Hello,

We build assembly cells for small factories and test labs and sell them from a catalogue. Our customers receive small parts loose in bags and change the part several times a week. We'd like to offer a bench-standing sorting station: a SCARA arm that picks single parts from two flexible feeders and sets them down in front. We expect to sell 100 a year, and each should cost us no more than €25,000 to make.

The arm carries 3 kg including the gripper, which has an ISO 9409-1-31.5-4-M5 face. It needs 150 mm of lift and must push or pull on the work with 80 N. It should reach every spot where a part can lie on either feeder, and set parts down 100 mm beyond the foremost fixed piece of the station, within 0.1 mm. We count on 20 parts a minute.

Each feeder stores 5 litres of parts and works with up to 15 N of them spread out for picking. At a change of part it must clear its leftovers into a box without hands.

The bench gives 1250 mm across and 1200 mm front to back; only the arm may swing out past the front. Height is limited to 1250 mm and mass to 450 kg. The station stands in a dry, guarded cell indoors. The cell supplies 230 V, of which you may draw 600 W on average, and 24 V DC at 20 A. Any emergency stop, or the cell's guard loop, must stop everything. The load mustn't drop then, and an operator must be able to free the tool by hand.

We have a general machine shop with sheet metal work, welding and painting. Around us are foundries, moulders, extruders, 3D printing services, spring and gear makers, forges and board assemblers.

Regards,
Purchasing, assembly cells

**Design reasoning**

**What the arm and the feeders must bear**

I measure x from the front edge of the base plates, y from the centre line and z from the bench.

- Payload at full reach: 3 kg × 9.81 × 0.4 m = 12 N m at the shoulder. With the arm's own weight I estimate 30 N m.
- Work force: the controller holds it to 100 N, so 80 N has a margin. It adds 100 × 0.4 = 40 N m, 70 in all.
- Overrun: at full speed, reach and payload the arm brings an estimated 39 J to its stop.
- Tray: 15 N of parts, tossed and thrown sideways.

**Where the arm stands**

Each feeder becomes a module with its own tray, hopper, camera and cabinet. The tray is 320 × 240 mm, centred 252 mm from the middle.

| Option | Consequence | Choice |
|---|---|---|
| Shoulder 50 mm ahead of the trays | Far tray corner at √(370² + 372²) = 525 mm; payload inertia 3 × 0.525² = 0.83 kg m² | No |
| Shoulder between the trays, 455 mm reach | Covers the corner at 453 mm; 0.62 kg m² | No |
| Shoulder between the trays, 400 mm reach | 0.48 kg m²; about 95 % of each tray | Yes |

The third saves inertia at every stroke. Parts in the far rear corner can be shaken forward. The links are 225 and 175 mm.

A pedestal bridges the 104 mm gap between the base plates and bolts to both, so it also ties the modules together. Leads run in the gap.

**Four axes**

| Axis | Drive | Gives |
|---|---|---|
| Shoulder | 200 W, strain wave 81:1 | 29 N m, peak 56; 6000 rpm / 81 = 444°/s |
| Elbow | 100 W, strain wave 50:1 | 0.32 × 50 × 0.75 = 12 N m, peak 34 |
| Lift | 100 W, belt 1.5:1, 16 mm lead | 0.32 × 1.5 × 2π / 0.016 × 0.85 = 160 N |
| Roll | 100 W, two belts, 10:1 | 0.32 × 10 × 0.88 = 2.8 N m |

A belt at the shoulder loses. In a hub 100 mm across its pulley has a radius of 45 mm at most, so 56 N m pulls with 1240 N. A 9 mm belt bears 180 N, so this one would be 62 mm wide, in a link 38.5 mm high. The motor gives full torque up to 3000 rpm, half its top speed. With an estimated 1.3 kg m², the arm gets that far in 3.88 × 1.3 / 56 = 0.09 s. The shoulder's crossed-roller bearing is allowed 124 N m, against 70 at work and an estimated 83 at the lift's peak acceleration.

At the roll axis a single 10:1 belt stage would need 180 teeth, 172 mm across, in a link 88 mm wide. Hence two stages and a countershaft.

Lift and roll share one hollow ball screw spline, 16 mm across. Payload and quill pull down with about 33 N and could drive the screw backward, so a 0.4 N m brake sits on the lift motor: 0.4 × 1.5 × 2π / 0.016 = 236 N. With the screw's nut braked, 33 N would still turn the quill with 33 × 0.016 / 2π = 0.08 N m, and only friction in the roll drive would resist. So the roll motor has a 0.32 N m brake built in, which holds 0.32 × 10 = 3.2 N m at the quill. It makes the motor 30 mm longer, and the cover's top stands at z = 642 to clear motor and leads. One button on the cover frees both brakes. Urethane wedges on the base catch a shoulder overrun.

**Tossing parts without tooling**

An eccentric motor gives one fixed throw. Four voice coils of 28 N give any throw up to ±5 mm. In phase they toss; with the two sides out of phase they rock the tray by ±1.5° and move parts sideways. With 3.4 kg of tray and 15 N of parts, 112 N gives 112 / 4.9 = 23 m/s², more than twice gravity.

Four springs of 4.43 N/mm carry the tray. Its weight alone would press them only 33 / 17.7 = 1.9 mm, and they would go slack at the top of the stroke. Two hold-down springs of 2.67 N/mm keep them pressed. Together they give 23 N/mm, so 15 N sinks the tray 0.65 mm.

One tray wall is a flap. A small electric cylinder opens it by 38°, and leftovers slide down a 23° chute into a box.

**A hopper that doses**

The trough shakes on two spring-steel leaves leaning 20°. Each is 70 × 2.66 mm with 150 mm free: 12EI/L³ = 80 N/mm. An estimated 5.2 kg empty then swings at 28 Hz. A steel block under the leaves stands on steel feet on the base plate, so the heavy plate takes the reaction.

**Materials and processes at 100 a year**

| Pieces | Material | Process, and what it asks |
|---|---|---|
| Base plates | Steel S235, 19 mm | Plasma, milled edge; one pattern for both sides |
| Arm base, overhang, links | Aluminium A356 | Sand casting; draft, milled seats |
| Arm covers | PA12 | Sintering; no mould to pay off |
| Cabinets, shrouds | Steel DC01 | Laser, folding, welding; open corners |
| Flaps, chutes, troughs | Stainless 304 | Laser, folding |
| Tray blocks, decks, top plates | Aluminium 6061-T6 | Sawing or milling; stock sections |
| Pedestal | Steel S235 | Sawn, welded, faced in one set-up |

The cost aim settles the arm's castings: milled from solid, most of each block would become chips, and die-casting tools wouldn't pay off. Motors, reducers, screw, coils, cameras and the cabinets' controls are bought. The mass limit caps the plates' thickness: 31.75 mm would add 2 × 0.95 × 0.40 × 0.0127 × 7850 = 76 kg, and the station would pass 450 kg.

**Seeing, wiring and stopping**

A 20-megapixel camera looks at each tray through a window in its light panel. A third looks up at the gripped part, because 0.1 mm can't rest on how a part happens to sit in the gripper.

Leads to the outer link pass through a conduit whose ends lie on the shoulder and elbow axes. These stay 225 mm apart, so the arch only swivels. The cell's 24 V feeds the shakers, which leaves the 230 V for arm and cabinets.

Two safety relays in series join both stop buttons and the guard loop. The motors brake the arm first; after 0.5 s the power drops and the brakes of lift and roll close.

**Building and servicing**

Each module is built from its base plate up: columns, feeder, hopper, cabinet, light and camera. The two are then bridged by the pedestal with the arm. A feeder comes out forward after four plugs, four bolts and the supply connector's hood.

**Check against the brief**

| Target | Verdict |
|---|---|
| 1250 × 1200 mm, 1250 mm high | Met with the doors shut: 1124 over the box trays, 1058 over the lower camera's foot, 1100 high; the door hinged at the station's side swings out to 456 + 404 = 860 mm from the centre line, past the bench's 625, so a stay must stop it at 100° |
| 450 kg | Met: 400 kg |
| 3 kg; 80 N push or pull | To be tested: drives and shoulder bearing suffice; the elbow bearing's rating must be confirmed |
| 150 mm lift | Met: 170 mm |
| Every spot on the feeders | Missed: the links reach about 95 %, the spout's guards overhang the rear 10 mm, and the folded elbow keeps the tool 139 mm from the shoulder, so it misses up to 7 mm along the inner wall. Before release, sloping fillers on the tray floor must close off what the tool can't reach, so that no part comes to rest there; they cost some picking area, and clearing must be tested with them. Still to be worked out are their slope, their depth along the guards, which hangs on the gripper's width, and the far corner's outline: a filler there stands before the rear 110 mm of the flap and must still let leftovers out |
| 100 mm beyond the front | Met: 246 − 108 = 138 mm, on the centre line; the tool's face comes down only to z = 219, so with a short gripper the set-down place must be raised off the bench |
| 0.1 mm; 20 parts a minute | To be tested |
| 5 litres | Met: 167 × 453 × 150 mm = 11 litres to the brim |
| 15 N on the tray | To be tested: spread out, it sinks the tray 0.65 mm; a heap at one side tilts it by 15 × 120 / (4 × 4.43 × 80²) = 0.016 rad, 0.9° of the 1.5° allowed |
| Clearing without hands | Missed for a full hopper, and the rest is to be tested: oily parts may stick at 23°, and then the chute needs a steeper or embossed floor; the box takes 290 × 110 × 95 mm = 3 litres, so it must grow to empty a hopper with 5 |
| 600 W average | To be tested: the cabinets' two 150 W supplies can take about 330 W at 90 % efficiency, which leaves 270 for the arm |
| 24 V at 20 A | Not shown: a 10 A fuse to each feeder would serve, but the model has none yet; it must be added, and the feeder's peak draw worked out against it |
| Gripper face | Met: four M5, recess, pin and the standard's 40 mm rim; at 45 mm it would be too wide for a gripper that fits around it |
| Stop, held load, release | Load met at the arm by two brakes, which hold 236 N against 33 at the lift and 3.2 N m against 0.08 at the roll; the gripper must keep its grip without power or air. Stop and release are drawn only as devices and leads: the circuit must be worked out, with the brake button live after a stop |
| €25,000 | Not costed, so quotes for 100 a year must be added up; castings, folded sheet, sintered covers and shared plates serve it |

The model doesn't yet have the tray fillers, the door's stay or the larger box.

Weak spots:
- Shoulder and elbow have no brakes and rely on their motors to stop. This stays open: the drives must be shown to brake them when the 230 V fails, or both need motors with brakes.
- The quill has no bellows, which suits only a dry cell.
- The light panel can be lowered to z = 664, below the conduit's crown at 829 and the raised quill's top at 747, so before release a collar on each column must keep the panel and its brackets above 829; the model has none.

design.py (build123d, millimetres) builds the pieces and their assembly, and ends with product, the parts list, where each made piece names the folder of its shop programs. Part 1 of 6:

FILE: design.py
"""Twin-feeder sorting station: a four-axis SCARA between two flexible feeder modules."""

import math
from contextlib import contextmanager
from functools import cache

from build123d import *


CUT, KEEP = Mode.SUBTRACT, Mode.INTERSECT
UP, DOWN, REAR, FRONT, FAR, NEAR = (0, 0, 1), (0, 0, -1), (1, 0, 0), (-1, 0, 0), (0, 1, 0), (0, -1, 0)
BOTH = (-1, 1)

# Stock gauges
G20, G18, G16, G14, G12, G11 = 0.91, 1.21, 1.52, 1.9, 2.66, 3.04
PLATE_5, PLATE_6, PLATE_10, PLATE_13, PLATE_19 = 4.76, 6.35, 9.53, 12.7, 19.05
BOARD_T = 1.6

# Metric screws: pitch, clearance hole, counterbore
PITCH = {3: 0.5, 4: 0.7, 5: 0.8, 6: 1, 8: 1.25, 10: 1.5, 12: 1.5, 16: 1.5, 19: 1, 20: 1.5, 22: 1, 32: 1.5}
CLEAR = {3: 3.4, 4: 4.5, 5: 5.5, 6: 6.6, 8: 9, 10: 11}
COUNTERBORE = {3: 6.5, 4: 8, 5: 10, 6: 11, 8: 15, 10: 18}
SUNK_HEAD = 2.24  # ISO 10642 head, in diameters
CLINCH_NUTS = {3: (4.2, 6.3, 1.5), 4: (5.4, 7.9, 2), 5: (6.4, 8.7, 2)}  # shank, body, height
LEAD_IN, DOWEL_TIGHT, DOWEL_SLIP = 0.4, 5.97, 6.02
SEAL_CORD, SEAL_DEPTH, SEAL_WIDTH = 1.5, 1.15, 2  # O-rings, squeezed 23%


def circle(d, count, start=0, x=0):
    """Points of a bolt circle."""
    turns = [math.radians(start + 360 * k / count) for k in range(count)]
    return [(x + d / 2 * math.cos(a), d / 2 * math.sin(a)) for a in turns]


def corners(dx, dy, x=0, y=0):
    return [(x + i * dx / 2, y + k * dy / 2) for i in BOTH for k in BOTH]


# Arm: axes and links
SHOULDER_X, INNER_LENGTH, OUTER_LENGTH = 154, 225, 175
ELBOW_X = SHOULDER_X - INNER_LENGTH
QUILL_X = ELBOW_X - OUTER_LENGTH
SHOULDER_RANGE, ELBOW_RANGE, STROKE = 127, 142, 170
SHOULDER_STOP, OVERTRAVEL = 129, 2  # the buffers are met at 129 and 144, and 2 mm past each end of the stroke; the castings would meet at 137 and 151

# Arm base, x from the shoulder axis
FOOT_Z, FOOT_TOP, FOOT_FRONT, FOOT_REAR, FOOT_HALF = 214, 224, -36, 176, 66
FOOT_BOLTS = [(x, k * y) for x, y in ((-23, 56), (113, 58)) for k in BOTH]
FOOT_DOWELS = [(-9, -58), (100, -58)]
BASE_WALL, BASE_HALF, BASE_REAR = 5, 56, 196
BASE_ROWS = [  # height, nose radius, crease, its step, half width, rear
    (220, 42.5, 30, 0.3, 49.5, 168), (262, 42.5, 30, 1, 51, 170.5), (304, 43, 26, 3, 53, 174), (346, 43.5, 15, 4, 55, 179),
    (360, 44.5, 8, 4.5, 55.5, 182), (374, 47.5, 0, 4, 55.9, 188), (388, 55.5, -5, 0.3, BASE_HALF, BASE_REAR)]
SEAT_Z, SHOULDER_Z, SEAT_END, SEAT_BORE = 397, 409, 56, 86
SEAT_SCREWS = [(x, k * y) for x, y in ((-35, 34), (21, 46), (49, 44)) for k in BOTH]
SPINE_NOSE, SPINE_NOSE_R, SPINE_SHOULDER, SPINE_ROOF = 100, 20, 140, 12
SPINE_WALL, SPINE_FLANK = 7, [(SPINE_NOSE - 14, 14.2), (SPINE_SHOULDER + 13, BASE_HALF + 10)]  # the flanks take the inner link's blow in an overrun
SHOULDER_PAD_Z, SHOULDER_PAD_FROM = (412, 450), 2.5  # the pad on each flank starts so far along it
SPINE_SCREWS = [(x, k * y) for x, y in ((128, 27), (150, 36)) for k in BOTH]  # driven from below, through the open foot
SPINE_DOWELS = [(166, k * 28) for k in BOTH]
SPINE_WAY_X, SPINE_WAY = 140, (56, 34)
PORT_PAD_X, PORT_PAD_Z, PORT_PAD = 180, 268, (76, 60)
BASE_SOCKETS = {"Mains": (20, -22, 254), "Network": (12, 24, 286), "Base": (16, 24, 254)}  # thread, y, z; no plug fits another's socket
BASE_AIR_PORTS = [(y, 286) for y in (-28, -12, 4)]

# Overhang with the controller, x from the shoulder axis
HEAD_Z, HEAD_TOP, HEAD_HALF, HEAD_WALL, HEAD_FLOOR = 452, 633, 52, 5, 460
HEAD_FRONT, HEAD_SIDE_X, HEAD_CORNER_R, HEAD_CROWN_X, HEAD_REAR_Z = -47, -31, 20, 40, 578
HEAD_SCREWS = [(-22, 586), (-22, 486), (187, 569), (185, 468)]
SIDE_COVER_T, VENT, VENT_RINGS = 4, (7, 608), ((16, 3), (8, 3))  # each ring's radius and width
SIDE_CREASE = [(-40, 478), (10, 478), (47, 488), (85, 514), (123, 539), (161, 552), (200, 552)]
FLOOR_SEAT, FLOOR_SEAT_R = (-16, 169.5), 7.2  # the milled part of the floor
WEB_FRONT, WEB_Z, WEB_T, WEB_BOSS = 42, 488, 5, 9
ARM_BOARD, ARM_BOARD_AT, ARM_BOARD_GAP = (126, 80), (110, 532), 20
ARM_BOARD_HOLES = [(i * 58, k * 35) for i in BOTH for k in BOTH]
POWER_PORTS = {"supply": (56, -12), "bus": (-42, -33), "resistor": (-8, -33), "logic": (12, -35), "stop": (30, -35), "fan": (58, 18)}
DRIVE_PORTS = {"bus": (42, -33), "elbow": (-42, 33), "roll": (-14, 33), "lift": (14, 33), "shoulder": (42, 33), "signals": (-8, -33)}
PROCESSOR_PORTS = {
    "network": (0, 29.5), "signals": (-8, -33), "battery": (-45, -35), "brake": (-35, -35), "supply": (26, -35), "tool": (-58, -12), "lines": (-58, 14),
    "elbow": (-42, 35), "roll": (-22, 35), "lift": (22, 35), "shoulder": (42, 35)}
SUPPLY_SCREWS = [(5, k * 28) for k in BOTH]
RESISTOR_AT, BATTERY_AT, CLIP_PITCH = (74, 30), (74, -30), 60
ARM_EARTH_AT = (114, -38)
ARM_FAN_AT, FAN_SIZE, FAN_PITCH, FAN_RINGS = (85, 565), 60, 50, ((26.25, 4.5), (20.5, 4))  # the grille's rings lie over the blades
FITTING_THREAD, FITTING_D, FITTING_H, CONDUIT_D, CONDUIT_CROWN = 32, 46, 44, 32, 813

# Strain-wave units, size 17, from the mounting face toward the output: a cup type at the elbow
GEAR_D, GEAR_FLANGE, GEAR_BODY, GEAR_LENGTH, GEAR_SPIGOT, GEAR_PILOT = 79, 10, 63, 29.5, 48, 20
GEAR_CIRCLE, GEAR_OUTPUT_CIRCLE, GEAR_MOTOR_GAP, GEAR_SEAL, GEAR_PILOT_H = 71, 30, 12, 50, 2
# At the shoulder a hat type of the same length, whose crossed rollers run on a 60 mm circle round the gear
HAT_D, HAT_RING, HAT_RACE, HAT_ROLLERS, HAT_OUTPUT_D, HAT_SEAL = 80, 17, (56, 64), (7, 13), 62, 45
HAT_SCREWS, HAT_OUTPUT_SCREWS = circle(74, 12), circle(54, 8)
# Servo motors: flange, pilot, bolt circle, screw, shaft, flange thickness, length, shaft's length
LARGE_MOTOR, SMALL_MOTOR = (60, 50, 70, 5, 14, 7, 80, 30), (40, 30, 46, 4, 8, 5.5, 68, 25)
LIFT_MOTOR, SHAFT_FLAT = (*SMALL_MOTOR[:7], 35), 0.7  # its shaft is ordered long, to carry the brake
ROLL_MOTOR = (*SMALL_MOTOR[:6], 98, SMALL_MOTOR[7])  # longer by its built-in brake

# Inner link, x from the shoulder axis
LINK_Z, LINK_TOP, LINK_HUB_R, LINK_END_R, LINK_CUP = 411.5, 450, 50, 44.5, 81
LINK_BOSS_X, LINK_BOSS_D, LINK_BOSS_H = -107, 18, 5
LINK_SCOOP = [(-196, 441, 0.5), (-175, 440, 6), (-150, 436, 8), (-120, 429, 6), (-85, 420, 3), (-56, 413, 0.5)]  # x, crease, depth

# Outer link, x from the elbow axis
OUTER_R, CHASSIS_Z, CHASSIS_FLOOR, CHASSIS_TOP, CHASSIS_WALL, KEEL_Z = 44, 452, 459, 482, 7, 447
ELBOW_MOTOR_Z, ELBOW_MOTOR_SEAT = CHASSIS_Z + GEAR_MOTOR_GAP, 58
KEEL_TAIL, ELBOW_BUFFER_X, ELBOW_BUFFER = (-146, 15), -110, (36, 8)  # the buffer ends the keel, and meets the inner link's flanks
LIP_TOP, LIP_R, COVER_WALL, COVER_TOP_R, PLATEAU_Z = 491, 46.5, 2.5, 41.5, 642
COVER_RIDGE = [(-222, 523), (-197, 548), (-175, 569), (-146, 590), (-117, 600), (-56, 605), (48, 609)]
COVER_SCREWS = [(x, k * 40.5) for x in (-140, -10) for k in BOTH]
FLUTE_R, FLUTE_OUT, TUBE_D, TUBE_TOP, TUBE_NECK = 5.5, 1.5, 45, 615, (44, 600)
LAMP_AT, BRAKE_BUTTON_AT, USER_SOCKET_AT = COVER_SOCKETS = [(-98, 0), (-66, 16), (-78, -14)]
COVER_AIR_PORTS = [(-60, -6), (-42, 3), (-40, -15)]

# Belt drives, 3 mm pitch
BELT_PITCH, BELT_CORD, BELT_BACK = 3, 0.38, 1.2
GROOVE_DEPTH, GROOVE_ROOT_R, GROOVE_FLANK_R, GROOVE_OFFSET, TOOTH_TIP_R = 1.14, 0.85, 1.52, 0.61, 0.25  # the 3GT form
BELT_WIDE, BELT_NARROW = 9, 6
PINION_TEETH, IDLER_TEETH, ROLL_TEETH, DRIVER_TEETH, LIFT_TEETH = 18, 54, 60, 28, 42
COUNTER_X, ROLL_MOTOR_X, LIFT_MOTOR_X = -92, -47.3, -92.8  # for belts of 288, 204 and 270
ROLL_PULLEY_Z, PINION_Z, IDLER_Z, LIFT_PULLEY_Z, PULLEY_W = 460, 461, 473.2, 503.4, 10.5
UPPER_DECK_Z, DECK_HALF, POST_D = 514.6, 40.3, 7.94
POST_SPIGOT, POST_BORE, POST_SEAT, POST_ENTRY = 5.99, 4.3, 3, 2.5  # the posts are hollow dowels that line both decks up with the chassis
DECK_TOP, UPPER_DECK_TOP = CHASSIS_TOP + PLATE_6, UPPER_DECK_Z + PLATE_6
DECK_POSTS = [(x, k * y) for x, y in ((-194, 30.5), (-122, 34.5)) for k in BOTH]
DECK_SCREWS = [(-74, k * 34.5) for k in BOTH]
MOTOR_PLATE_T, MOTOR_PLATE_SLOTS = PLATE_5, [(i * 14.5, k * 26) for i in BOTH for k in BOTH]
TENSIONER_X, TENSIONER_D, TENSIONER_TRAVEL = -138, 13, 6
COUNTER_D, COUNTER_Z = (8.008, 10), (CHASSIS_FLOOR - 5, PINION_Z + BELT_WIDE + 1.8, CHASSIS_TOP + 5)  # journals m5
COUNTER_PIN_Z, COUNTER_FLAT_Z, CROSS_PIN = PINION_Z + (BELT_WIDE + 1) / 2, IDLER_Z + (BELT_NARROW + 1) / 2, (2, 12, 1.98)  # the pin, its length and its hole
MOTOR_SLIDE = 6  # the roll motor's pulley goes into its belt so much nearer the countershaft
BRAKE_POSTS, BRAKE_DROP = [(0, k * 25) for k in BOTH], 20

# Quill, z on its axis
QUILL_D, QUILL_LEAD, TOOL_Z, TOOL_HUB_Z, TOOL_TOP, COLLAR_Z, QUILL_TOP = 16, 16, 339, 351, 369, 685, 695
TOOL_D, TOOL_HUB_D, TOOL_SCREW_X, COLLAR_D, QUILL_END = 40, 33, 12, 30, TOOL_Z + 6
TOOL_CIRCLE, TOOL_RECESS, TOOL_PIN = 31.5, (20.01, 4), (5.01, 6)  # ISO 9409-1-31.5-4-M5
NUT_SPIGOT, NUT_CIRCLE, SPLINE_NUT_Z, SPLINE_FLANGE_Z, SCREW_NUT_TOP = 48, 56, 421, 436, 552
ROLL_CIRCLE, LIFT_CIRCLE, ROLL_BORE, LIFT_BORE = 29, 25, 20, 18
LIFT_UP = SPLINE_NUT_Z - TOOL_TOP
LIFT_DOWN = LIFT_UP - STROKE - 2 * OVERTRAVEL
BUMPER, NUT_BUFFER = (28, 17, COLLAR_Z + LIFT_DOWN - SCREW_NUT_TOP), (35, 17, 5)  # urethane rings
RING_Z, RING_GROOVE, RING_ROOM = QUILL_TOP - 2.3, (15.2, 1.1), 25  # DIN 471 for a 16 mm shaft, sunk in the collar
QUILL_BORE, QUILL_FIT = 11, QUILL_D + 0.03
COLLAR_SET, TOOL_SET = QUILL_FLATS = [(4, COLLAR_Z + 3.8), (4, TOOL_Z + 9)]  # set screw and its height

# Module: x from the front edge of its base plate, y from its middle; the near module's outer side is -y
MODULE_Y, MODULE_LENGTH, MODULE_HALF, PLATE_TOP, STATION_TOP = 252, 950, 200, PLATE_19, 1100
BENCH_HOLES, BENCH_HOLE_D, KEY_NOTCH = [(x, k * y) for x, y in ((30, 164), (905, 140)) for k in BOTH], 14, (25, 30)

# Pedestal, in the station's frame
BAR_X, BAR_SECTION, BAR_HALF, BAR_BOLT_Y = (131, 301), (31.75, 38.1), 98, 84
POST_SECTION, POST_WALL, PEDESTAL_TOP_X, PEDESTAL_TOP_T = (177.8, 76.2), 4.76, (120, 326), 10

# Feeder
FEEDER_LENGTH, FEEDER_TOP, BED_TOP, BED_T = 505, 167, 87, 31.75
FEEDER_X = FEEDER_LENGTH / 2
BLOCK_LENGTH, BLOCK_HALF, BLOCK_Z, TONGUE_X, TONGUE_HALF = 78, 146, 23, 34, 110
MOUNT_D, MOUNT_H, FEEDER_FEET = 28, 32, [(22, k * 129) for k in BOTH]
FEEDER_BOLTS, SPARE_BOLTS, BOLT_SEAT = [(11, k * 102) for k in BOTH], [(64, k * 138) for k in BOTH], 24
BOLT_PAD_D = 14  # a pad under each bolt stands on the base plate, so that the feeder cannot swing on its rubber feet
BED_SCREWS = [(56, k * 30) for k in BOTH]
HANDLE_X, HANDLE_HALF, HANDLE_RISE, HANDLE_D, HANDLE_BEND = 9, 50, 24, 7.94, 12
HOUSING_X, HOUSING_HALF, SKIRT_SCREWS = 23.6, 132.4, [(FEEDER_X + k * 144, 78) for k in BOTH]
HOUSING_SCREWS = [(k * 122, z) for k in BOTH for z in (101, 151)]
END_LIP, END_VENTS = (68, 9), (60, 4, 9, 6)  # the lip's half width and depth; the back's slots: length, width, pitch, count
FEEDER_SOCKETS = {"supply": (375, 112, "T"), "lifter": (345, 112, "B"), "bus": (375, 138, "A"), "magnet": (345, 138, "L")}  # x, z and M12 coding, in the inner wall
# The coils' middle lies over the tray's centre of mass but for 8 mm, which the two hold-down springs make up. Together the six springs
# give 23 N/mm and carry the tray level at mid-stroke; 15 N of parts sink it 0.65. The shims are picked at assembly to level it.
COILS, HOLD_DOWNS = corners(372, 160, 246), [(60, 0), (439, 0)]
TRAY_THROW, TRAY_ROCK, COIL_D, COIL_PLAY, SPIDER_Z = 5, 1.5, 42, 1, 35
SPRING_D, SPRING_WIRE, SPRING_COILS, SPRING_FREE, SHIM_T = 53, 4, 5, 94.5, G16  # 4.43 N/mm, 33 N
HOLD_DOWN_D, HOLD_DOWN_WIRE, HOLD_DOWN_COILS, HOLD_DOWN_FREE, EYE_RISE = 16, 1.8, 14, 52, 9  # 2.67 N/mm, 49 N
LED_BOARD, LED_BOARD_HOLES, BACKLIGHT_RISE = (300, 220), corners(284, 204), 60
FEEDER_BOARD, FEEDER_BOARD_HOLES, FEEDER_BOARD_X, FEEDER_BOARD_RISE = (150, 100), corners(140, 90), 310, 10
FEEDER_PORTS = {"supply": (68, -26), "bus": (70, -6), "magnet": (70, 12), "lifter": (70, 27), "light": (-70, 0), "coils": corners(84, 88)}
LED_PORT = (144, -50)

# Tray and purge flap
CARRIER_Z, CARRIER_X, CARRIER_HALF, TRAY_CORNER, FLOOR_T, RIM_Z = 175.5, 15, 130, 12, 4, 224
CARRIER_TOP, LEDGE_EDGE, LEDGE_SLOPE = CARRIER_Z + PLATE_6, CARRIER_HALF + 0.5, 30
FLOOR_TOP = CARRIER_TOP + FLOOR_T
TRAY_LENGTH, TRAY_HALF, FLOOR_FRONT, REAR_BAR = 320, 120, 75, (19.05, 38.1)
TRAY_FRONT, TRAY_REAR = FEEDER_X - TRAY_LENGTH / 2, FEEDER_X + TRAY_LENGTH / 2
REAR_BAR_X = TRAY_REAR + REAR_BAR[0] / 2
FRONT_BLOCK_SCREWS = [(x, k * y) for x, y in ((28, 75), (56, 122)) for k in BOTH]
FRONT_BLOCK_BLEND, FRONT_BLOCK_SEAT = 2, 4
FRONT_BLOCK_WALL, FRONT_BLOCK_ROOF, FRONT_BLOCK_CORNER = 5, 3, 6.5  # it is hollow, to keep the tray balanced
REAR_BAR_SCREWS = [(REAR_BAR_X, k * 90) for k in BOTH]
WALL_SCREW_Z, WALL_SCREW_OUT = (195, 214), REAR_BAR[0] / 2
PIVOT_Y, PIVOT_Z, PIVOT_D, PIVOT_BORE, FLAP_OPEN, FLAP_LIP, FLAP_GAP, FLAP_T = 128, 220, 5, 5.3, 38, 6, 0.7, G16
FLAP_RIB, FLAP_RIB_Z, FLAP_RIB_STUDS, FLAP_PLATE, FLAP_PLATE_X = (268, 12), -15, [FEEDER_X + k * 126 for k in (-1, 0, 1)], (19, 31), 145.5
FLAP_SPRING_X, FLAP_SPRING_ARM, SPRING_POST_D, HOOK_HOLE_D, HOOK_BRIDGE = (TRAY_FRONT - WALL_SCREW_OUT, REAR_BAR_X), 13, 3, 4.2, 1.7
# Each of the two springs pulls with 21 N on the shut flap: 400 N mm in all, twice what parts and rocking ask. Open, they give 255 N mm.
FLAP_SPRING_D, FLAP_SPRING_WIRE, FLAP_SPRING_COILS, FLAP_SPRING_FREE, HOOK_REACH = 7, 1, 19, 30, (2, 2.3)
ROLLER_Y, ROLLER_D, ROLLER_PITCH, LIFTER_X, LIFTER_Z, LIFTER_TRAVEL, CYLINDER_AT = 145, 10, 32, 462, 195, (-21, 9), (472, 186)
ROLLER_Z = PIVOT_Z + (FLAP_LIP - ROLLER_D / 2 + (ROLLER_Y - PIVOT_Y) * math.sin(math.radians(FLAP_OPEN))) / math.cos(math.radians(FLAP_OPEN))
CHUTE_SLOPE, CHUTE_RUN, CHUTE_HALVES, CHUTE_SCREWS = 23, 86, (184, 134), [(FEEDER_X + k * 145, 124) for k in (-1, 0, 1)]
SHELF_HALF, SHELF_Y, SHELF_SCREWS = 158.5, (183, 305), [(FEEDER_X + k * 145, 189.5) for k in BOTH]
BIN_X, BIN_Y, BIN_SIZE = FEEDER_X - 4, 251, (290, 110, 95)

# Columns, top plate, camera and light
COLUMN_X, COLUMN_Y, COLUMN_D, COLUMN_FIT = 495, 175, 28, 0.08
FOOT_BLOCK_X, FOOT_BLOCK_HALF, FOOT_BLOCK_H, FOOT_SET_Z = (-39, 18.3), 25, 108, (16, 86)
FOOT_BLOCK_SCREWS = [(-28, k * 13) for k in BOTH]
CYLINDER_D, CYLINDER_LENGTH, CYLINDER_WELL = 16, 115, (16.5, 70)  # its motor end is sunk in the column's foot
SLIT, CLAMP_H, CLAMP_FLANGE, CLAMP_R, CLAMP_LUG, CLAMP_SCREWS, PINCH = 2, 32, 12, 20, (11, 24.5), [(k * 28, 0) for k in BOTH], (-19.5, 22)
COLUMN_SCREWS = [(COLUMN_X + x, k * COLUMN_Y) for x, _ in CLAMP_SCREWS for k in BOTH]
COLUMNS = [(COLUMN_X, k * COLUMN_Y) for k in BOTH]
TOP_PLATE_Z = STATION_TOP - PLATE_13
CAMERA_X, CAMERA_SIDE, CAMERA_Z, CAMERA_LENGTH, LENS_D, LENS_LENGTH = 249, 29, 1031, 42, 36, 60
CAMERA_SCREWS = [(k * 10, 28) for k in BOTH]
JACK, JACK_Y, PLUG_NOTCH = (11.8, 8.1, 13), 7, ((238, 286), -1)  # RJ45 in the camera's back, and the top plate's room for its plug
CAMERA_PLATE_X, CAMERA_PLATE_SCREWS = (232, 292), [(x, STATION_TOP - PLATE_13 / 2) for x in (246, 278)]
LIGHT_SIZE, LIGHT_TOP, LIGHT_H, LIGHT_DROP, LIGHT_WINDOW, DIFFUSER_T = (418, 336), 1005, 11, 15, 46, 3
LIGHT_GUIDE, LIGHT_SCREWS, LIGHT_LEAD, LIGHT_LEAD_D = (409, 312), corners(340, 260), (190, -37), 10
LIGHT_HANGERS = corners(290, 320, CAMERA_X)
BRACKET_X, BRACKET_KNEE, BRACKET_Z, BRACKET_TIP_Z, BRACKET_EDGE = (88, 536), 420, 934, 994, 152
BRACKET_TOP = LIGHT_TOP + LIGHT_DROP + G12

# Control cabinet
SHELF_Z, CABINET_SHELF_X = 505, (458, 650)
CABINET_Z = SHELF_Z + PLATE_13
BAY_X, BAY_HALF, CABINET_X, CABINET_REAR, CABINET_RETURN = 480, 140, 539, 633, 185
JAMB_X, JAMB_SEAM = 615, 0.1
SILL_H, DOOR_SEAL, DOOR_SEAL_EDGE = 20, (10, 16.3, 1.2), 8.3  # roof and floor are folded to meet the jambs; the hollow seal's width, fitted height and wall
CABINET_SCREWS = [(x, k * y) for x, y in ((510, 110), (612, 165)) for k in BOTH]
CABLE_WAY, CABLE_WAY_D, CABLE_ROOM, GROMMET_D = [(585, k * 122) for k in BOTH], 45, 56, 30
CABINET_EARTH, DOOR_EARTH, BULKHEAD_EARTH = (600, 640), (-150, 650), (100, 190)
PORT_Z, GLAND_Y, PLUG_Y, LIGHT_SOCKET_Y, DATA_SOCKET_Y, PORT_PITCH = 1060, 108, (-71, -3, 68), -37, 31, 32
BUTTON_AT, FAN_AT = (581, 697), (582, 562)
BACKPLATE_SCREWS = [(k * 172, z) for k in BOTH for z in (680, 820)]
BACKPLATE_X = CABINET_X + G14 + G12
RAIL_Z, RAIL_HALF, RAIL_SCREW_Y, RAIL_UNIT_HALF, COMPUTER_Z, COMPUTER_SCREWS = (685, 815), 150, 125, 45, 960, corners(220, 90)
RAIL_UNITS = {  # rail, y, width, depth
    "Terminal block": (0, 98, 70, 45), "Circuit breaker": (0, 38, 36, 68), "Contactor": (0, -8, 45, 72), "Safety relay": (0, -48, 23, 76),
    "Cabinet supply": (1, 60, 105, 55), "Light driver": (1, -40, 45, 66), "Network switch": (1, -100, 35, 72)}
CORD_CLAMP_Z, CORD_SEATS, CORD_SCREW_Y, CORD_CLAMP_DEPTH = 584, ((10, 82), (7, 95)), (70, 106), 30  # each seat's cord and y
DOOR_X, DOOR_Z, HINGE_Z, HINGE_PIN, HINGE_SCREWS = (634, 651), (519, 1089), (601, 802, 1004), (633.5, -204), ((622, 641), 13)
DOOR_SWING = {-1: 186, 1: 100}  # until the screen box meets a cabinet
SCREEN_BOX_X, SCREEN_BOX_Z, SCREEN_BOX_HALF, SCREEN, SCREEN_Z = 702, (811, 1088), 197.5, (320, 195), 950
SCREEN_SCREWS, SCREEN_LEAD, STOP_AT, LOCK_AT = corners(336, 180, 0, SCREEN_Z), (-140, 860), (90, 765), (165, 730)

# Shroud, gate and spout
SHROUD_X, SHROUD_Z, SPOUT_HALF, SPOUT_TOP = 455, (235, 608), 95, 336
SHROUD_SCREWS = [(x, SHELF_Z + PLATE_13 / 2) for x in (470, 502)]
BACKING_SCREWS = [(k * 111, z) for k in BOTH for z in (296, 381)] + [(55.5 * k, 466) for k in range(-2, 3)]
GATE_HALF, GATE_Z, GATE_SLOT_Z, KNOBS = 82, (253, 414), (305, 407), [(k * 50, 367) for k in BOTH]
GATE_SLOT = 9  # wide enough to centre the gate in the trough
GUARD_X, GUARD_Y, GUARD_Z, GUARD_SCREWS, PROBE_Y, PROBE_Z = 402, 106, (232, 272), [(y, 252) for y in (112.5, 121.5)], 97, (238, 259)
PROBE_SCREWS, PROBE_DEPTH = [(412, z) for z in (241, 263)], 13

# Hopper
HOPPER_X, HOPPER_TOP, HOPPER_ROOF_X, BULKHEAD_X, SILL_TOP = 514, 487, 540, 516, 125
HOOD_SCREWS = [(528, z) for z in (170, 320, 470)] + [(933, z) for z in (39, 104)]
VENT_END, VENT_TOP, VENT_SCREWS = 922, 119.5, [(x, z) for x in (522, 717.5, 913) for z in (33.5, 104)]
GRILLE_X, GRILLE_Z, GRILLE, GRILLE_PITCH = (604, 831), 68.5, (152, 72), (11.2, 7)
SILL_SCREWS, BULKHEAD_SCREWS = [(x, 183) for x in (570, 740, 860)], [(531, k * 100) for k in BOTH]
BULKHEAD_WAYS, LEVEL_SENSOR_Z = [(-146, 152), (0, 135), (146, 152)], 445
PULL_AT, PULL_SCREWS = (726, 272), [(k * 64, 0) for k in BOTH]
FILL_X, FILL_HALF, BALL_X = (680, 912), 72, 901
LID_OVERLAP, LID_TAB, SKIRT_GAP, WALL_GAP = 12, (30, 11), 1.5, 4  # the last two are kept from the shaking trough
ROOF_HOLES = [(x, k * 184) for x in (675, 875) for k in BOTH] + [(938, k * 145) for k in (-1, 0, 1)]  # the rear row stands clear of the bend
TROUGH_X, TROUGH_HALF, TROUGH_Z, TROUGH_TOP, TROUGH_SCREWS = (408, 925), 85, 248, 400, corners(190, 48, 752)
TROUGH_WALL_X, BAFFLE_Z = SHROUD_X + G14 + PLATE_6 + WALL_GAP, 312
LEAN, MASS_X, MASS_SECTION, BEAM_SECTION, MASS_FEET = 20, (560, 830), (127, 50.8), (76.2, 25.4), corners(190, 98, 695)
MASS_FOOT_D, MASS_FOOT_H = 25.4, 32  # steel feet make the block one with the base plate, so that the whole floor rises alike
LEAF_T, LEAF_W, LEAF_SCREW_Y, LEAF_CLAMP_W, HOPPER_THROW = G12, 70, 22, 19.05, 1  # tuned to 28 Hz empty and 16 Hz full
MAGNET_X, ARMATURE_X, MAGNET_SCREW_Y = 700, 731, 31
AIR_GAP, MAGNET_SLOT, HOPPER_STOP = 3, 4, 2  # the gap is set by slots; the buffers stand at twice the throw
ARMATURE_SCREWS = [(ARMATURE_X + 22, k * LEAF_SCREW_Y) for k in BOTH]

# Lower camera and supply connectors, in the station's frame
BOX_X, BOX_HALF, BOX_STEP, BOX_TOP, BOX_FOOT = (-90, 18), 50.5, (26, 111), 170, 18
LOWER_CAMERA_X, LOWER_CAMERA_Z, RING_SCREWS = sum(BOX_X) / 2, 72, circle(84, 2, 0, sum(BOX_X) / 2)
BOX_FEET, BOX_WINDOW, READY_LAMP, BOX_SCREWS = (-22, 21), (-36.5, 156.5), (-22, 130), corners(91, 70, LOWER_CAMERA_X, 57)
BOX_GLANDS, CONNECTORS, HOOD_GLAND = [(0, 32), (-24, 32)], [(-31, -170), (-29, 200)], (0, 56, 80)


# ---------------------------------------------------------------- Features that many pieces share


def level(z):
    return Plane.XY.offset(z)


def side(y):
    """Sketch plane in x and z; it looks toward -y."""
    return Plane.XZ.offset(-y)


def end(x):
    """Sketch plane in y and z; it looks toward +x."""
    return Plane.YZ.offset(x)


def at_z(points, z):
    return [(x, y, z) for x, y in points]


def at_y(points, y):
    return [(x, y, z) for x, z in points]


def at_x(points, x):
    return [(x, y, z) for y, z in points]


def block(xs, ys, zs, r=0, mode=Mode.ADD):
    """An extruded rectangle between two x, two y and two z, with upright corners of radius r."""
    size = [abs(b - a) for a, b in (xs, ys, zs)]
    box = Solid.make_box(*size, Plane((min(xs), min(ys), min(zs))))
    add(box.fillet(r, box.edges().filter_by(Axis.Z)) if r else box, mode=mode)


def bosses(d, points, way, length, mode=Mode.ADD):
    add([Solid.make_cylinder(d / 2, length, Plane(p, z_dir=way)) for p in points], mode=mode)


def disc(d, z0, z1, at=(0, 0), mode=Mode.ADD):
    bosses(d, [(*at, z0)], UP, z1 - z0, mode)


def holes(d, points, into, depth):
    bosses(d, points, into, depth, CUT)


def tapped(m, points, into, depth):
    """Blind threads, with the tap drill three pitches deeper."""
    holes(m, points, into, depth)
    holes(round(m - PITCH[m], 1), points, into, depth + 3 * PITCH[m])


def counterbored(m, points, into, depth, head):
    holes(CLEAR[m], points, into, depth)
    holes(COUNTERBORE[m], points, into, head)


def countersunk(m, points, into, depth):
    holes(CLEAR[m], points, into, depth)
    r = SUNK_HEAD * m / 2
    add([Solid.make_cone(r, 0.5, r - 0.5, Plane(p, z_dir=into)) for p in points], mode=CUT)


def seat(d, point, into, depth):
    """A bore with a lead-in at its mouth."""
    holes(d, [point], into, depth)
    add(Solid.make_cone(d / 2 + LEAD_IN, d / 2 - LEAD_IN, 2 * LEAD_IN, Plane(point, z_dir=into)), mode=CUT)


def sealed_seat(pilot, point, into, depth):
    """The seat of a motor's pilot, with a recess for an O-ring at its mouth."""
    holes(pilot + 2 * SEAL_WIDTH, [point], into, SEAL_DEPTH)
    seat(pilot + 0.02, Vector(point) + Vector(into) * SEAL_DEPTH, into, depth - SEAL_DEPTH)


def clinch_holes(nuts, t):
    """Holes for clinch nuts, each set as (thread, points on the back of the sheet, the way that the back looks)."""
    for m, points, way in nuts:
        holes(CLINCH_NUTS[m][0], points, -Vector(way), t)


def mirrored_nuts(nuts):
    flip = lambda p: (p[0], -p[1], p[2])
    return [(m, [flip(p) for p in points], flip(way)) for m, points, way in nuts]


def turned(profile, mode=Mode.ADD):
    """Revolves a profile of (diameter, z) about z."""
    face = Face(Wire.make_polygon([(d / 2, 0, z) for d, z in profile]))
    add(Solid.revolve(face, 360, Axis.Z), mode=mode)


def rounded(points, r):
    """A polygon with rounded corners, for a sketch."""
    face = Face(Wire.make_polygon([(*p, 0) for p in points]))
    face = face if face.normal_at().Z > 0 else -face
    return face.fillet_2d(r, face.vertices()) if r else face


def strip(axis, line, t, span, r=None):
    """Folded sheet: one face follows the line, seen along the axis, the metal lies to its left, and bends have the inner radius r."""
    r, points = r or t, [Vector(*p) for p in line]
    ways = [(b - a).normalized() for a, b in zip(points, points[1:])]
    lefts = [Vector(-w.Y, w.X) for w in ways]
    place = {"x": lambda p: Vector(span[0], p.X, p.Y), "y": lambda p: Vector(p.X, span[0], p.Y), "z": lambda p: Vector(p.X, p.Y, span[0])}[axis]
    edges, ends = [], []
    for offset in (0, t):
        last = first = points[0] + lefts[0] * offset
        for corner, w0, w1, n0, n1 in zip(points[1:], ways, ways[1:], lefts, lefts[1:]):
            turn = math.copysign(1, w0.cross(w1).Z)
            radius = r + t * (turn > 0)
            centre = corner - w0 * radius * math.tan(math.acos(w0.dot(w1)) / 2) + n0 * turn * radius
            arc = [centre + n * (offset - turn * radius) for n in (n0, (n0 + n1).normalized(), n1)]
            edges += [Edge.make_line(place(last), place(arc[0])), Edge.make_three_point_arc(*map(place, arc))]
            last = arc[2]
        tip = points[-1] + lefts[-1] * offset
        edges.append(Edge.make_line(place(last), place(tip)))
        ends.append((place(first), place(tip)))
    edges += [Edge.make_line(a, b) for a, b in zip(*ends)]
    way = Vector({"x": REAR, "y": FAR, "z": UP}[axis]) * (span[1] - span[0])
    return Solid.extrude(Face(Wire.combine(edges)[0]), way)


def folded(axis, line, t, span):
    add(strip(axis, line, t, span))


def pan(xs, ys, z, t, height, at=Location()):
    """A sheet whose outer face lies at z, with four flanges folded up by height, or down if that is negative; its corners are open."""
    for axis, (a, b), (c, d) in (("y", xs, ys), ("x", ys, xs)):
        line = [(a, z + height), (a, z), (b, z), (b, z + height)]
        add(strip(axis, line if height > 0 else line[::-1], t, (c + 2 * t + 0.2, d - 2 * t - 0.2)).moved(at))


def flange(a, b, t, length, angle):
    """Folds a flange up from the edge a to b of a sheet that lies on z = 0, to the left of that edge."""
    run, turn = Vector(*b) - Vector(*a), math.radians(angle)
    corner = -t * math.tan(turn / 2) - 0.01
    line = [(1, t), (corner, t), (corner - length * math.cos(turn), t + length * math.sin(turn))]
    add(strip("x", line, t, (0, run.length)).moved(Location(Plane((*a, 0), x_dir=run))))


def mirrored(part):
    with BuildPart() as other:
        add(part.mirror(Plane.XZ))
    return other.part


def thread(d, start, stop, male=False, pitch=None):
    return {"male": male, "d": d, "pitch": pitch or PITCH[d], "from": list(start), "to": list(stop)}


def threads(d, points, into, depth, **kind):
    return [thread(d, p, Vector(p) + Vector(into) * depth, **kind) for p in points]


# ---------------------------------------------------------------- Standard parts

SCREW_KINDS = {"Cap": "ISO4762", "Button": "ISO7380", "Countersunk": "ISO10642", "Set": "ISO4026"}
CAP_HEADS = {3: (5.5, 2.5), 4: (7, 3), 5: (8.5, 4), 6: (10, 5), 8: (13, 6), 10: (16, 8)}  # diameter, key
LOW_HEAD_KEYS = {3: 2, 4: 2.5, 5: 3, 6: 4, 8: 5, 10: 6}


@cache
def make_screw(kind, d, length):
    tip = [(d, 0.12 * d - length), (0.76 * d, -length), (0, -length)]
    head_d, key = CAP_HEADS[d] if kind == "Cap" else (1.75 * d if d > 5 else 1.9 * d, d / 2 if kind == "Set" else LOW_HEAD_KEYS[d])
    top, head = {
        "Cap": (d, [(0.9 * head_d, d), (head_d, 0.9 * d), (head_d, 0), (d, 0)]),
        "Button": (0.55 * d, [(0.45 * head_d, 0.55 * d), (0.85 * head_d, 0.27 * d), (head_d, 0.08 * d), (head_d, 0), (d, 0)]),
        "Countersunk": (0, [(SUNK_HEAD * d, 0), (d, -0.62 * d)]),
        "Set": (0, [(d, 0)])}[kind]
    with BuildPart() as screw:
        turned([(0, top), *head, *tip])
        with BuildSketch(level(top)):
            RegularPolygon(key / 2, 6, major_radius=False)
        extrude(amount=-0.4 * d, mode=CUT)
    return screw.part


@cache
def make_bearing_ring(inner, outer):
    with BuildPart() as ring:
        turned([(inner, 0), (outer, 0), (outer, 5), (inner, 5)])
    return ring.part


@cache
def make_dowel(d, length):
    with BuildPart() as pin:
        turned([(0, 0), (0.8 * d, 0), (d, 0.1 * d), (d, length - 0.1 * d), (0.8 * d, length), (0, length)])
    return pin.part


@cache
def make_buffer(d, bore, height):
    with BuildPart() as buffer:
        turned([(bore, 0), (d, 0), (d, height), (bore, height)])
    return buffer.part


@cache
def make_standoff(length):
    """M3 pillar, 5.5 across flats, with a stud below z = 0 and a thread at its top."""
    with BuildPart() as pillar:
        with BuildSketch():
            RegularPolygon(2.75, 6, major_radius=False)
        extrude(amount=length)
        disc(3, -5, 0)
        holes(3, [(0, 0, length)], DOWN, min(8, length - 1))
    return pillar.part


def standoff_threads(length):
    return [thread(3, (0, 0, 0), (0, 0, -5), male=True), thread(3, (0, 0, length), (0, 0, length - min(8, length - 1)))]


@cache
def make_nut(d, flats, height):
    with BuildPart() as nut:
        with BuildSketch():
            RegularPolygon(flats / 2, 6, major_radius=False)
            Circle(d / 2, mode=CUT)
        extrude(amount=height)
    return nut.part


@cache
def make_clinch_nut(d):
    shank, body, height = CLINCH_NUTS[d]
    with BuildPart() as nut:
        turned([(d, -0.9), (shank, -0.9), (shank, 0), (body, 0), (body, height), (d, height)])
    return nut.part


@cache
def make_stud(d, length):
    """Clinch stud; its head lies flush at z = 0."""
    with BuildPart() as stud:
        turned([(0, 0), (d, 0), (d, length - 0.12 * d), (0.76 * d, length), (0, length)])
    return stud.part


TAG_T, TAG_TAIL = 0.8, (14, 0, 2)


@cache
def make_earth_tag():
    with BuildPart() as tag:
        disc(8, 0, TAG_T)
        block((0, 8), (-2, 2), (0, TAG_T))
        block((7, TAG_TAIL[0]), (-2, 2), (0, 4))
        disc(4.3, 0, TAG_T, mode=CUT)
    return tag.part


@cache
def make_o_ring(bore):
    with BuildPart() as ring:
        Torus((bore + SEAL_CORD) / 2, SEAL_CORD / 2)
    return ring.part


@cache
def make_locknut(d):
    with BuildPart() as nut:
        with BuildSketch():
            RegularPolygon(d / 2 + (3 if d > 12 else 2), 6, major_radius=False)
            Circle(d / 2, mode=CUT)
        extrude(amount=5)
    return nut.part


@cache
def make_fan(size, depth, pitch, screw):
    """Axial fan; z = 0 lies on the wall."""
    with BuildPart() as fan:
        block((-size / 2, size / 2), (-size / 2, size / 2), (0, depth), r=3)
        holes(size - 3, [(0, 0, 0)], UP, depth)
        disc(0.6 * size, 0, depth)
        with BuildSketch():
            with PolarLocations(0.39 * size, 3, 20):
                Rectangle(0.2 * size, 2.5)
        extrude(amount=2)
        with BuildSketch(level(depth / 2)):
            with PolarLocations(0.36 * size, 7):
                Rectangle(0.16 * size, 0.16 * size, rotation=20)
        extrude(amount=1)
        holes(screw, at_z(corners(pitch, pitch), 0), UP, depth)
    return fan.part


@cache
def make_socket(d, collar, height, inside):
    """Round panel socket or lamp body, screwed in from above z = 0."""
    with BuildPart() as socket:
        turned([(0, -inside), (d, -inside), (d, 0), (collar, 0), (collar, 2.5), (d, 2.5), (d, height), (d - 3, height), (d - 3, 1), (0, 1)])
    return socket.part


@cache
def make_base_plug(d):
    """Its nut screws onto the socket's barrel; the cord grip is at its far end."""
    with BuildPart() as plug:
        turned([(d, 4), (d + 4, 4), (d + 4, 16), (d + 2, 16), (d + 2, 34), (d - 4, 40), (0, 40), (0, 14), (d, 14)])
    return plug.part


# ---------------------------------------------------------------- Arm: base and overhang


def base_section(z, r, crease_x, step, half, rear, inset=0):
    """Round nose, two flanks that step out to the flat sides, and a slightly bowed back."""
    r, half, rear, corner, step = r - inset, half - inset, rear - inset, 9 - inset, 0.3 if inset else step
    crease = Vector(crease_x + 2.5 * inset, half, z)
    foot = crease - Vector(1.2 * step + 1, step)
    a = math.atan2(foot.Y, foot.X) + math.acos(r / math.hypot(foot.X, foot.Y))
    nose, heel, back = Vector(r * math.cos(a), r * math.sin(a), z), Vector(rear - 2 - corner, half, z), Vector(rear - 2, half - corner, z)
    bend = Vector(heel.X + corner * 0.707, back.Y + corner * 0.707, z)
    flip = lambda p: Vector(p.X, -p.Y, z)
    lines = lambda *points: [Edge.make_line(p, q) for p, q in zip(points, points[1:])]
    return Wire([Edge.make_three_point_arc(flip(nose), (-r, 0, z), nose), *lines(nose, foot, crease, heel), Edge.make_three_point_arc(heel, bend, back), *lines(back, (rear, 0, z), flip(back)),
                 Edge.make_three_point_arc(flip(back), flip(bend), flip(heel)), *lines(*map(flip, (heel, crease, foot, nose)))])


def base_loft(rows, inset=0):
    """The column, and the flare above it."""
    return [Solid.make_loft([base_section(*row, inset) for row in part]) for part in (rows[:4], rows[3:])]


def spine_plan(inset=0):
    """The wedge that the inner link swings past."""
    (x0, y0), (x1, y1) = SPINE_FLANK
    half = [(x0 + inset * 0.7, y0 - inset * 0.7), (x1 + inset * 1.5, y1), (220, y1)]
    with BuildSketch() as plan:
        with Locations((SPINE_NOSE, 0)):
            Circle(SPINE_NOSE_R - inset)
        Polygon(*[(x, -y) for x, y in half], *half[::-1], align=None)
    return plan.sketch


def roofed(xs, z0, z1, half, sink=1.2):
    """A slab whose top and underside fall away from y = 0, as the mould's draft leaves them."""
    outline = [(-half, z0 + sink), (0, z0), (half, z0 + sink), (half, z1 - sink), (0, z1), (-half, z1 - sink)]
    return Solid.extrude(Face(Wire.make_polygon([(xs[0], y, z) for y, z in outline])), (xs[1] - xs[0], 0, 0))


def foot_plan(inset=0):
    front, rear, half = FOOT_FRONT + inset, FOOT_REAR - inset, FOOT_HALF - inset
    return rounded([(front - 8, 0), (front, -half), (rear, -half), (rear + 2, 0), (rear, half), (front, half)], 8)


@cache
def base_skin(stock=0):
    """Outside of the base casting, with stock on the faces that are milled."""
    top, sink, peak = BASE_ROWS[-1], 0.75 * stock, 1.6 * stock
    with BuildPart() as neck:
        extrude(Face(base_section(*top)), amount=HEAD_Z + peak - top[0], dir=UP)
        with BuildPart(mode=KEEP):
            add(roofed((-60, 200), 380, SEAT_Z + peak, 70, sink))
            add(roofed((SEAT_END - stock, 200), 380, SHOULDER_Z, 70, 1.5))
            extrude(Pos(0, 0, 400) * spine_plan(), amount=60, dir=UP)
        add(roofed((-60, 200), 380, HEAD_Z + peak, 70, sink), mode=KEEP)
    with BuildPart() as foot:
        with BuildSketch(level(FOOT_Z - peak)):
            add(foot_plan())
        extrude(amount=20)
        add(roofed((-60, 200), FOOT_Z - (peak or 5), FOOT_TOP + 1, 70, 1.5), mode=KEEP)
    with BuildPart() as blend:
        add(Solid.make_loft([base_section(FOOT_TOP + rise, *BASE_ROWS[0][1:], inset) for rise, inset in ((-2, -8), (2, -2.5), (9, 0.3))]))
        extrude(Pos(0, 0, FOOT_Z) * foot_plan(0.4), amount=30, dir=UP, mode=KEEP)
    w, h = PORT_PAD
    with BuildPart() as pad:
        with BuildSketch(level(PORT_PAD_Z - h)):
            Polygon((160, -w / 2), (PORT_PAD_X + stock, -w / 2), (PORT_PAD_X + 1.4 * stock, 0), (PORT_PAD_X + stock, w / 2), (160, w / 2), align=None)
        extrude(amount=2 * h)
        add(roofed((150, 200), PORT_PAD_Z - h / 2, PORT_PAD_Z + h / 2, w / 2 + 1, 1), mode=KEEP)
    with BuildPart() as skin:
        add(base_loft(BASE_ROWS))
        add([neck.part, foot.part])
        add(blend.part)
        add(pad.part)
    return skin.part


@cache
def base_room():
    """The cored inside of the base, open below, at the motor and at the top of the spine."""
    rows = [(200, *BASE_ROWS[0][1:]), *BASE_ROWS[1:5], (378, 45.5, 4, 4, 56, 189)]
    top = rows[-1]
    with BuildPart() as neck:
        extrude(Face(base_section(*top, BASE_WALL)), amount=HEAD_Z - SPINE_ROOF - top[0], dir=UP)
        with BuildPart(mode=KEEP):
            add(roofed((-60, 200), 370, SEAT_Z - 10, 70, 1.5))
            add(roofed((SEAT_END + 6, 200), 370, SHOULDER_Z - 7, 70, 1.5))
            extrude(Pos(0, 0, 380) * spine_plan(SPINE_WALL), amount=70, dir=UP)
    with BuildPart() as room:
        add(base_loft(rows, BASE_WALL))
        add(neck.part)
        disc(SEAT_BORE - 7, 379, SEAT_Z + 25)
        with BuildSketch(level(HEAD_Z - 20)):
            with Locations((SPINE_WAY_X, 0)):
                SlotOverall(*SPINE_WAY)
        extrude(amount=45)
    return room.part

@cache
def make_arm_base():
    with BuildPart() as base:
        add(base_skin())
        add(base_room(), mode=CUT)
        seat(SEAT_BORE, (0, 0, SEAT_Z), DOWN, 7.5)
        tapped(4, at_z(SEAT_SCREWS, SEAT_Z), DOWN, 8)
        holes(CLEAR[6], at_z(SPINE_SCREWS, HEAD_Z), DOWN, SPINE_ROOF + 1)
        holes(DOWEL_TIGHT, at_z(SPINE_DOWELS, HEAD_Z), DOWN, 7)
        holes(8, at_z(FOOT_BOLTS, FOOT_Z), UP, 14)
        holes(DOWEL_SLIP, at_z(FOOT_DOWELS, FOOT_Z), UP, 14)
        for m, y, z in BASE_SOCKETS.values():
            holes(m, [(PORT_PAD_X, y, z)], FRONT, 22)
        holes(10, at_x(BASE_AIR_PORTS, PORT_PAD_X), FRONT, 22)
    return base.part


def shoulder_pad_outline():
    """It fills the wedge between the spine's flank and the inner link at its stop, and ends flush with the base's side."""
    start, far = (Vector(p) for p in SPINE_FLANK)
    along, turn = (far - start).normalized(), math.radians(180 - SHOULDER_STOP)
    heel = start + along * SHOULDER_PAD_FROM
    lean = turn + math.asin((LINK_HUB_R - LINK_END_R) / INNER_LENGTH)
    out, flank = Vector(math.sin(lean), -math.cos(lean)), Vector(math.cos(lean), math.sin(lean))
    toe = heel - out * (heel.dot(out) - LINK_HUB_R)
    at_side = lambda point, way: point + way * (BASE_HALF - point.Y) / way.Y
    return [(p.X, p.Y) for p in (heel, at_side(heel, along), at_side(toe, flank), toe)]


@cache
def make_shoulder_buffer():
    """Microcellular urethane, 34 cm3. At full speed, reach and payload the arm brings 39 J, which it takes in 7 degrees."""
    height = SHOULDER_PAD_Z[1] - SHOULDER_PAD_Z[0]
    with BuildPart() as pad:
        with BuildSketch():
            Polygon(*shoulder_pad_outline(), align=None)
        extrude(amount=height / 2, both=True)
    return pad.part


@cache
def make_shoulder_plate():
    with BuildPart() as plate:
        with BuildSketch(level(SEAT_Z)):
            Circle(BASE_HALF)
            Rectangle(SEAT_END - 0.2, 2 * BASE_HALF, align=(Align.MIN, Align.CENTER))
        extrude(amount=SHOULDER_Z - SEAT_Z)
        disc(SEAT_BORE - 0.04, SEAT_Z - 3, SEAT_Z)  # pilot in the base
        disc(SEAT_BORE - 5, SEAT_Z - 3, SEAT_Z, mode=CUT)
        seat(GEAR_SPIGOT + 0.02, (0, 0, SHOULDER_Z), DOWN, 12)
        sealed_seat(LARGE_MOTOR[1], (0, 0, SEAT_Z), UP, 4)
        holes(3, at_z(HAT_SCREWS, SHOULDER_Z), DOWN, 12)
        holes(5, at_z(circle(LARGE_MOTOR[2], 4, 45), SHOULDER_Z), DOWN, 12)
        counterbored(4, at_z(SEAT_SCREWS, SHOULDER_Z), DOWN, 12, 4.5)
    return plate.part


def head_section(y, inset, front, floor):
    """Side profile of the overhang at y: upright front, level crown, falling back."""
    top, rear, low, r = HEAD_TOP - inset, BASE_REAR - inset, HEAD_REAR_Z - inset * 0.6, max(11 - inset, 3)
    p = lambda x, z: Vector(x, y, z)
    return Wire([
        Edge.make_line(p(front, floor), p(front, top - r)), Edge.make_three_point_arc(p(front, top - r), p(front + 0.293 * r, top - 0.293 * r), p(front + r, top)),
        Edge.make_line(p(front + r, top), p(HEAD_CROWN_X, top)), Edge.make_tangent_arc(p(HEAD_CROWN_X, top), REAR, p(rear, low)),
        Edge.make_line(p(rear, low), p(rear, floor)), Edge.make_line(p(rear, floor), p(front, floor))])


@cache
def head_casting(stock=0):
    """The overhang as cast: a hoop with a web, parted at y = 0."""
    reach, lean, sweep = HEAD_HALF + stock, 0.02 * bool(stock), math.radians(75)
    section = lambda x, y: head_section(y, 0.02 * y, x, HEAD_Z - stock - lean * (reach - y))
    corner = [(HEAD_SIDE_X - HEAD_CORNER_R * (math.cos(a) - math.cos(sweep)), HEAD_HALF - HEAD_CORNER_R * (math.sin(sweep) - math.sin(a))) for a in (0.03, sweep / 3, 2 * sweep / 3, sweep)]
    with BuildPart() as half:
        add(Solid.make_loft([section(HEAD_FRONT, 0), section(*corner[0])], ruled=True))
        add(Solid.make_loft([section(*point) for point in corner]))
        if stock:
            add(Solid.make_loft([section(*corner[-1]), section(HEAD_SIDE_X + 0.5, reach)], ruled=True))
        with BuildPart(mode=CUT):
            add(Solid.make_loft([head_section(y, HEAD_WALL + 2.6 - 0.025 * y, HEAD_SIDE_X + HEAD_WALL - 0.025 * y, HEAD_FLOOR + 2.7 - 0.02 * y) for y in (0, BASE_HALF)]))
            block((WEB_FRONT, 200), (0, WEB_T / 2), (WEB_Z, 640), mode=CUT)
            spots = [(ARM_BOARD_AT[0] + x, ARM_BOARD_AT[1] + z) for x, z in ARM_BOARD_HOLES]
            add([Solid.make_cone(6, 5, WEB_BOSS + stock, Plane(p, z_dir=FAR)) for p in at_y(spots, 0)], mode=CUT)
            for (x, z), (dx, dz) in zip(HEAD_SCREWS, ((-30, 0), (-30, 0), (30, 30), (30, -30))):  # lugs that reach into the walls
                outlines = [side(y) * Pos(x + dx / 2, z + dz / 2) * rounded([(i * (r + abs(dx) / 2), k * (r + abs(dz) / 2)) for i, k in ((-1, -1), (1, -1), (1, 1), (-1, 1))], r - 2) for y, r in ((0, 7), (BASE_HALF + 1, 5.5))]
                add(Solid.make_loft([face.outer_wire() for face in outlines]), mode=CUT)
    with BuildPart() as casting:
        add(half.part)
        mirror(about=Plane.XZ)
        if stock:
            add(roofed((-25, 25), HEAD_TOP - 4, HEAD_TOP + stock + 1, 25, 1))
        else:
            block((-25, 25), (-25, 25), (HEAD_TOP - 3, HEAD_TOP))
    return casting.part


@cache
def make_overhang():
    with BuildPart() as head:
        add(head_casting())
        holes(FITTING_THREAD, [(0, 0, HEAD_TOP)], DOWN, 10)
        with BuildSketch(side(0)):
            with Locations((sum(FLOOR_SEAT) / 2, HEAD_FLOOR + FLOOR_SEAT_R)):
                SlotCenterToCenter(FLOOR_SEAT[1] - FLOOR_SEAT[0], 2 * FLOOR_SEAT_R)
        extrude(amount=HEAD_HALF, both=True, mode=CUT)
        with BuildSketch(level(HEAD_Z)):
            with Locations((SPINE_WAY_X, 0)):
                SlotOverall(*SPINE_WAY)
        extrude(amount=HEAD_FLOOR - HEAD_Z + 1, mode=CUT)
        floor = HEAD_FLOOR - HEAD_Z
        holes(6, at_z(SPINE_SCREWS, HEAD_Z), UP, floor)
        holes(DOWEL_SLIP, at_z(SPINE_DOWELS, HEAD_Z), UP, floor)
        countersunk(4, at_z(SUPPLY_SCREWS, HEAD_Z), UP, floor)
        holes(4, [(*ARM_EARTH_AT, HEAD_Z)], UP, floor)
        holes(3, [(x + k * CLIP_PITCH / 2, y, HEAD_Z) for x, y in (RESISTOR_AT, BATTERY_AT) for k in BOTH], UP, floor)
        holes(3, [(ARM_BOARD_AT[0] + x, -WEB_BOSS, ARM_BOARD_AT[1] + z) for x, z in ARM_BOARD_HOLES], FAR, 2 * WEB_BOSS)
        for k in BOTH:
            tapped(3, at_y(HEAD_SCREWS, k * HEAD_HALF), (0, -k, 0), 8)
    return head.part


def grille(at, rings, y):
    """Cuts four curved slots to each ring through a side cover, with spokes of 4 between them."""
    with BuildSketch(side(y)) as slots:
        for r, width in rings:
            spoke = math.degrees(math.asin((2 + width / 2) / r))
            with Locations(at):
                with PolarLocations(0, 4):
                    SlotArc(Edge.make_circle(r, start_angle=spoke, end_angle=90 - spoke), width)
    extrude(slots.sketch, amount=SIDE_COVER_T, both=True, mode=CUT)


@cache
def make_side_cover_near():
    face = -HEAD_HALF - SIDE_COVER_T
    with BuildPart() as cover:
        extrude(Face(head_section(-HEAD_HALF, 1, HEAD_SIDE_X, HEAD_Z + 0.3)), amount=SIDE_COVER_T, dir=NEAR)
        fillet([e for e in cover.faces().sort_by(Axis.Y)[0].edges() if e.center().Z > HEAD_Z + 1], 2.5)
        with BuildSketch(side(face)):
            with BuildLine():
                Spline(*SIDE_CREASE)
                Polyline(SIDE_CREASE[-1], (200, 440), (-40, 440), SIDE_CREASE[0])
            make_face()
        extrude(amount=-0.6, mode=CUT)
        grille(VENT, VENT_RINGS, face)
        holes(4, at_y([VENT], face), FAR, SIDE_COVER_T)
        for z in (497, 532, 567):  # ribs
            block((-10, 172), (-HEAD_HALF, 4 - HEAD_HALF), (z - 1, z + 1))
        for x in (-10, 50, 110, 170):
            block((x, x + 2), (-HEAD_HALF, 4 - HEAD_HALF), (497, 567))
        for x, z in HEAD_SCREWS:
            countersunk(3, [(x, face + 0.6 * (z < 470), z)], FAR, SIDE_COVER_T)
    return cover.part


@cache
def make_side_cover_far():
    """The fan draws air in here; it passes the boards and the supply, and leaves by the vents of both covers."""
    (x, z), room, face = ARM_FAN_AT, FAN_SIZE / 2 + 1, HEAD_HALF + SIDE_COVER_T
    with BuildPart() as cover:
        add(make_side_cover_near().mirror(Plane.XZ))
        block((x - room, x + room), (HEAD_HALF - 5, HEAD_HALF), (z - room, z + room), mode=CUT)
        grille(ARM_FAN_AT, FAN_RINGS, face)
        countersunk(3, at_y(corners(FAN_PITCH, FAN_PITCH, x, z), face), NEAR, SIDE_COVER_T)
    return cover.part


def bare_board(size, screws):
    with BuildPart() as board:
        with BuildSketch():
            Rectangle(*size)
            with Locations(screws):
                Circle(1.6, mode=CUT)
        extrude(amount=BOARD_T)
    return board.part


@cache
def make_power_board():
    return bare_board(ARM_BOARD, ARM_BOARD_HOLES)


@cache
def make_drive_board():
    return bare_board(ARM_BOARD, ARM_BOARD_HOLES)


@cache
def make_processor_board():
    x, y = PROCESSOR_PORTS["network"]
    with BuildPart() as board:
        add(bare_board(ARM_BOARD, ARM_BOARD_HOLES))
        holes(3.25, [(x + k * 5.715, y - 0.3, 0) for k in BOTH], UP, BOARD_T)  # pegs of the RJ45 socket
    return board.part


@cache
def make_arm_supply():
    with BuildPart() as supply:  # 3 x 5 inch format
        block((-12, 23), (-38, 38), (0, 127), r=2)
        holes(4, at_z(SUPPLY_SCREWS, 0), UP, 7)
    return supply.part


@cache
def make_clip_unit(width):
    """Brake resistor or battery holder with two screw lugs."""
    with BuildPart() as unit:
        block((-CLIP_PITCH / 2 - 4, CLIP_PITCH / 2 + 4), (-width / 2, width / 2), (0, 2), r=2)
        block((-25, 25), (-width / 2, width / 2), (2, 16))
        holes(CLEAR[3], [(k * CLIP_PITCH / 2, 0, 0) for k in BOTH], UP, 2)
    return unit.part


@cache
def make_conduit_fitting(height):
    """Swivel fitting with an M32 x 1.5 neck below z = 0."""
    with BuildPart() as fitting:
        d, rib = FITTING_D, height - 16
        turned([(25, -12), (FITTING_THREAD, -12), (FITTING_THREAD, 0), (d, 0), (d, height - 1), (d - 2, height), (CONDUIT_D + 0.3, height), (CONDUIT_D + 0.3, height - 26),
                (CONDUIT_D + 4.3, height - 26), (CONDUIT_D + 4.3, height - 30.2), (25, height - 30.2)])
        for z in (rib - 3, rib + 3):
            with BuildSketch(level(z)):
                Circle(d / 2 + 1)
                Circle(d / 2 - 1.5, mode=CUT)
                with PolarLocations(d / 2, 4, 45):
                    Rectangle(8, 10, mode=CUT)
            extrude(amount=2.5, mode=CUT)
        if height > FITTING_H:  # the seam of its raised foot
            turned([(d - 1, height - FITTING_H), (d, height - FITTING_H), (d, height - FITTING_H + 1), (d - 1, height - FITTING_H + 1)], CUT)
    return fitting.part


BASE_FITTING_H = FITTING_H + 16
CONDUIT_ENDS = (HEAD_TOP + BASE_FITTING_H - 30, PLATEAU_Z + FITTING_H - 30)
CONDUIT_ARCH_Z = CONDUIT_CROWN - INNER_LENGTH / 2
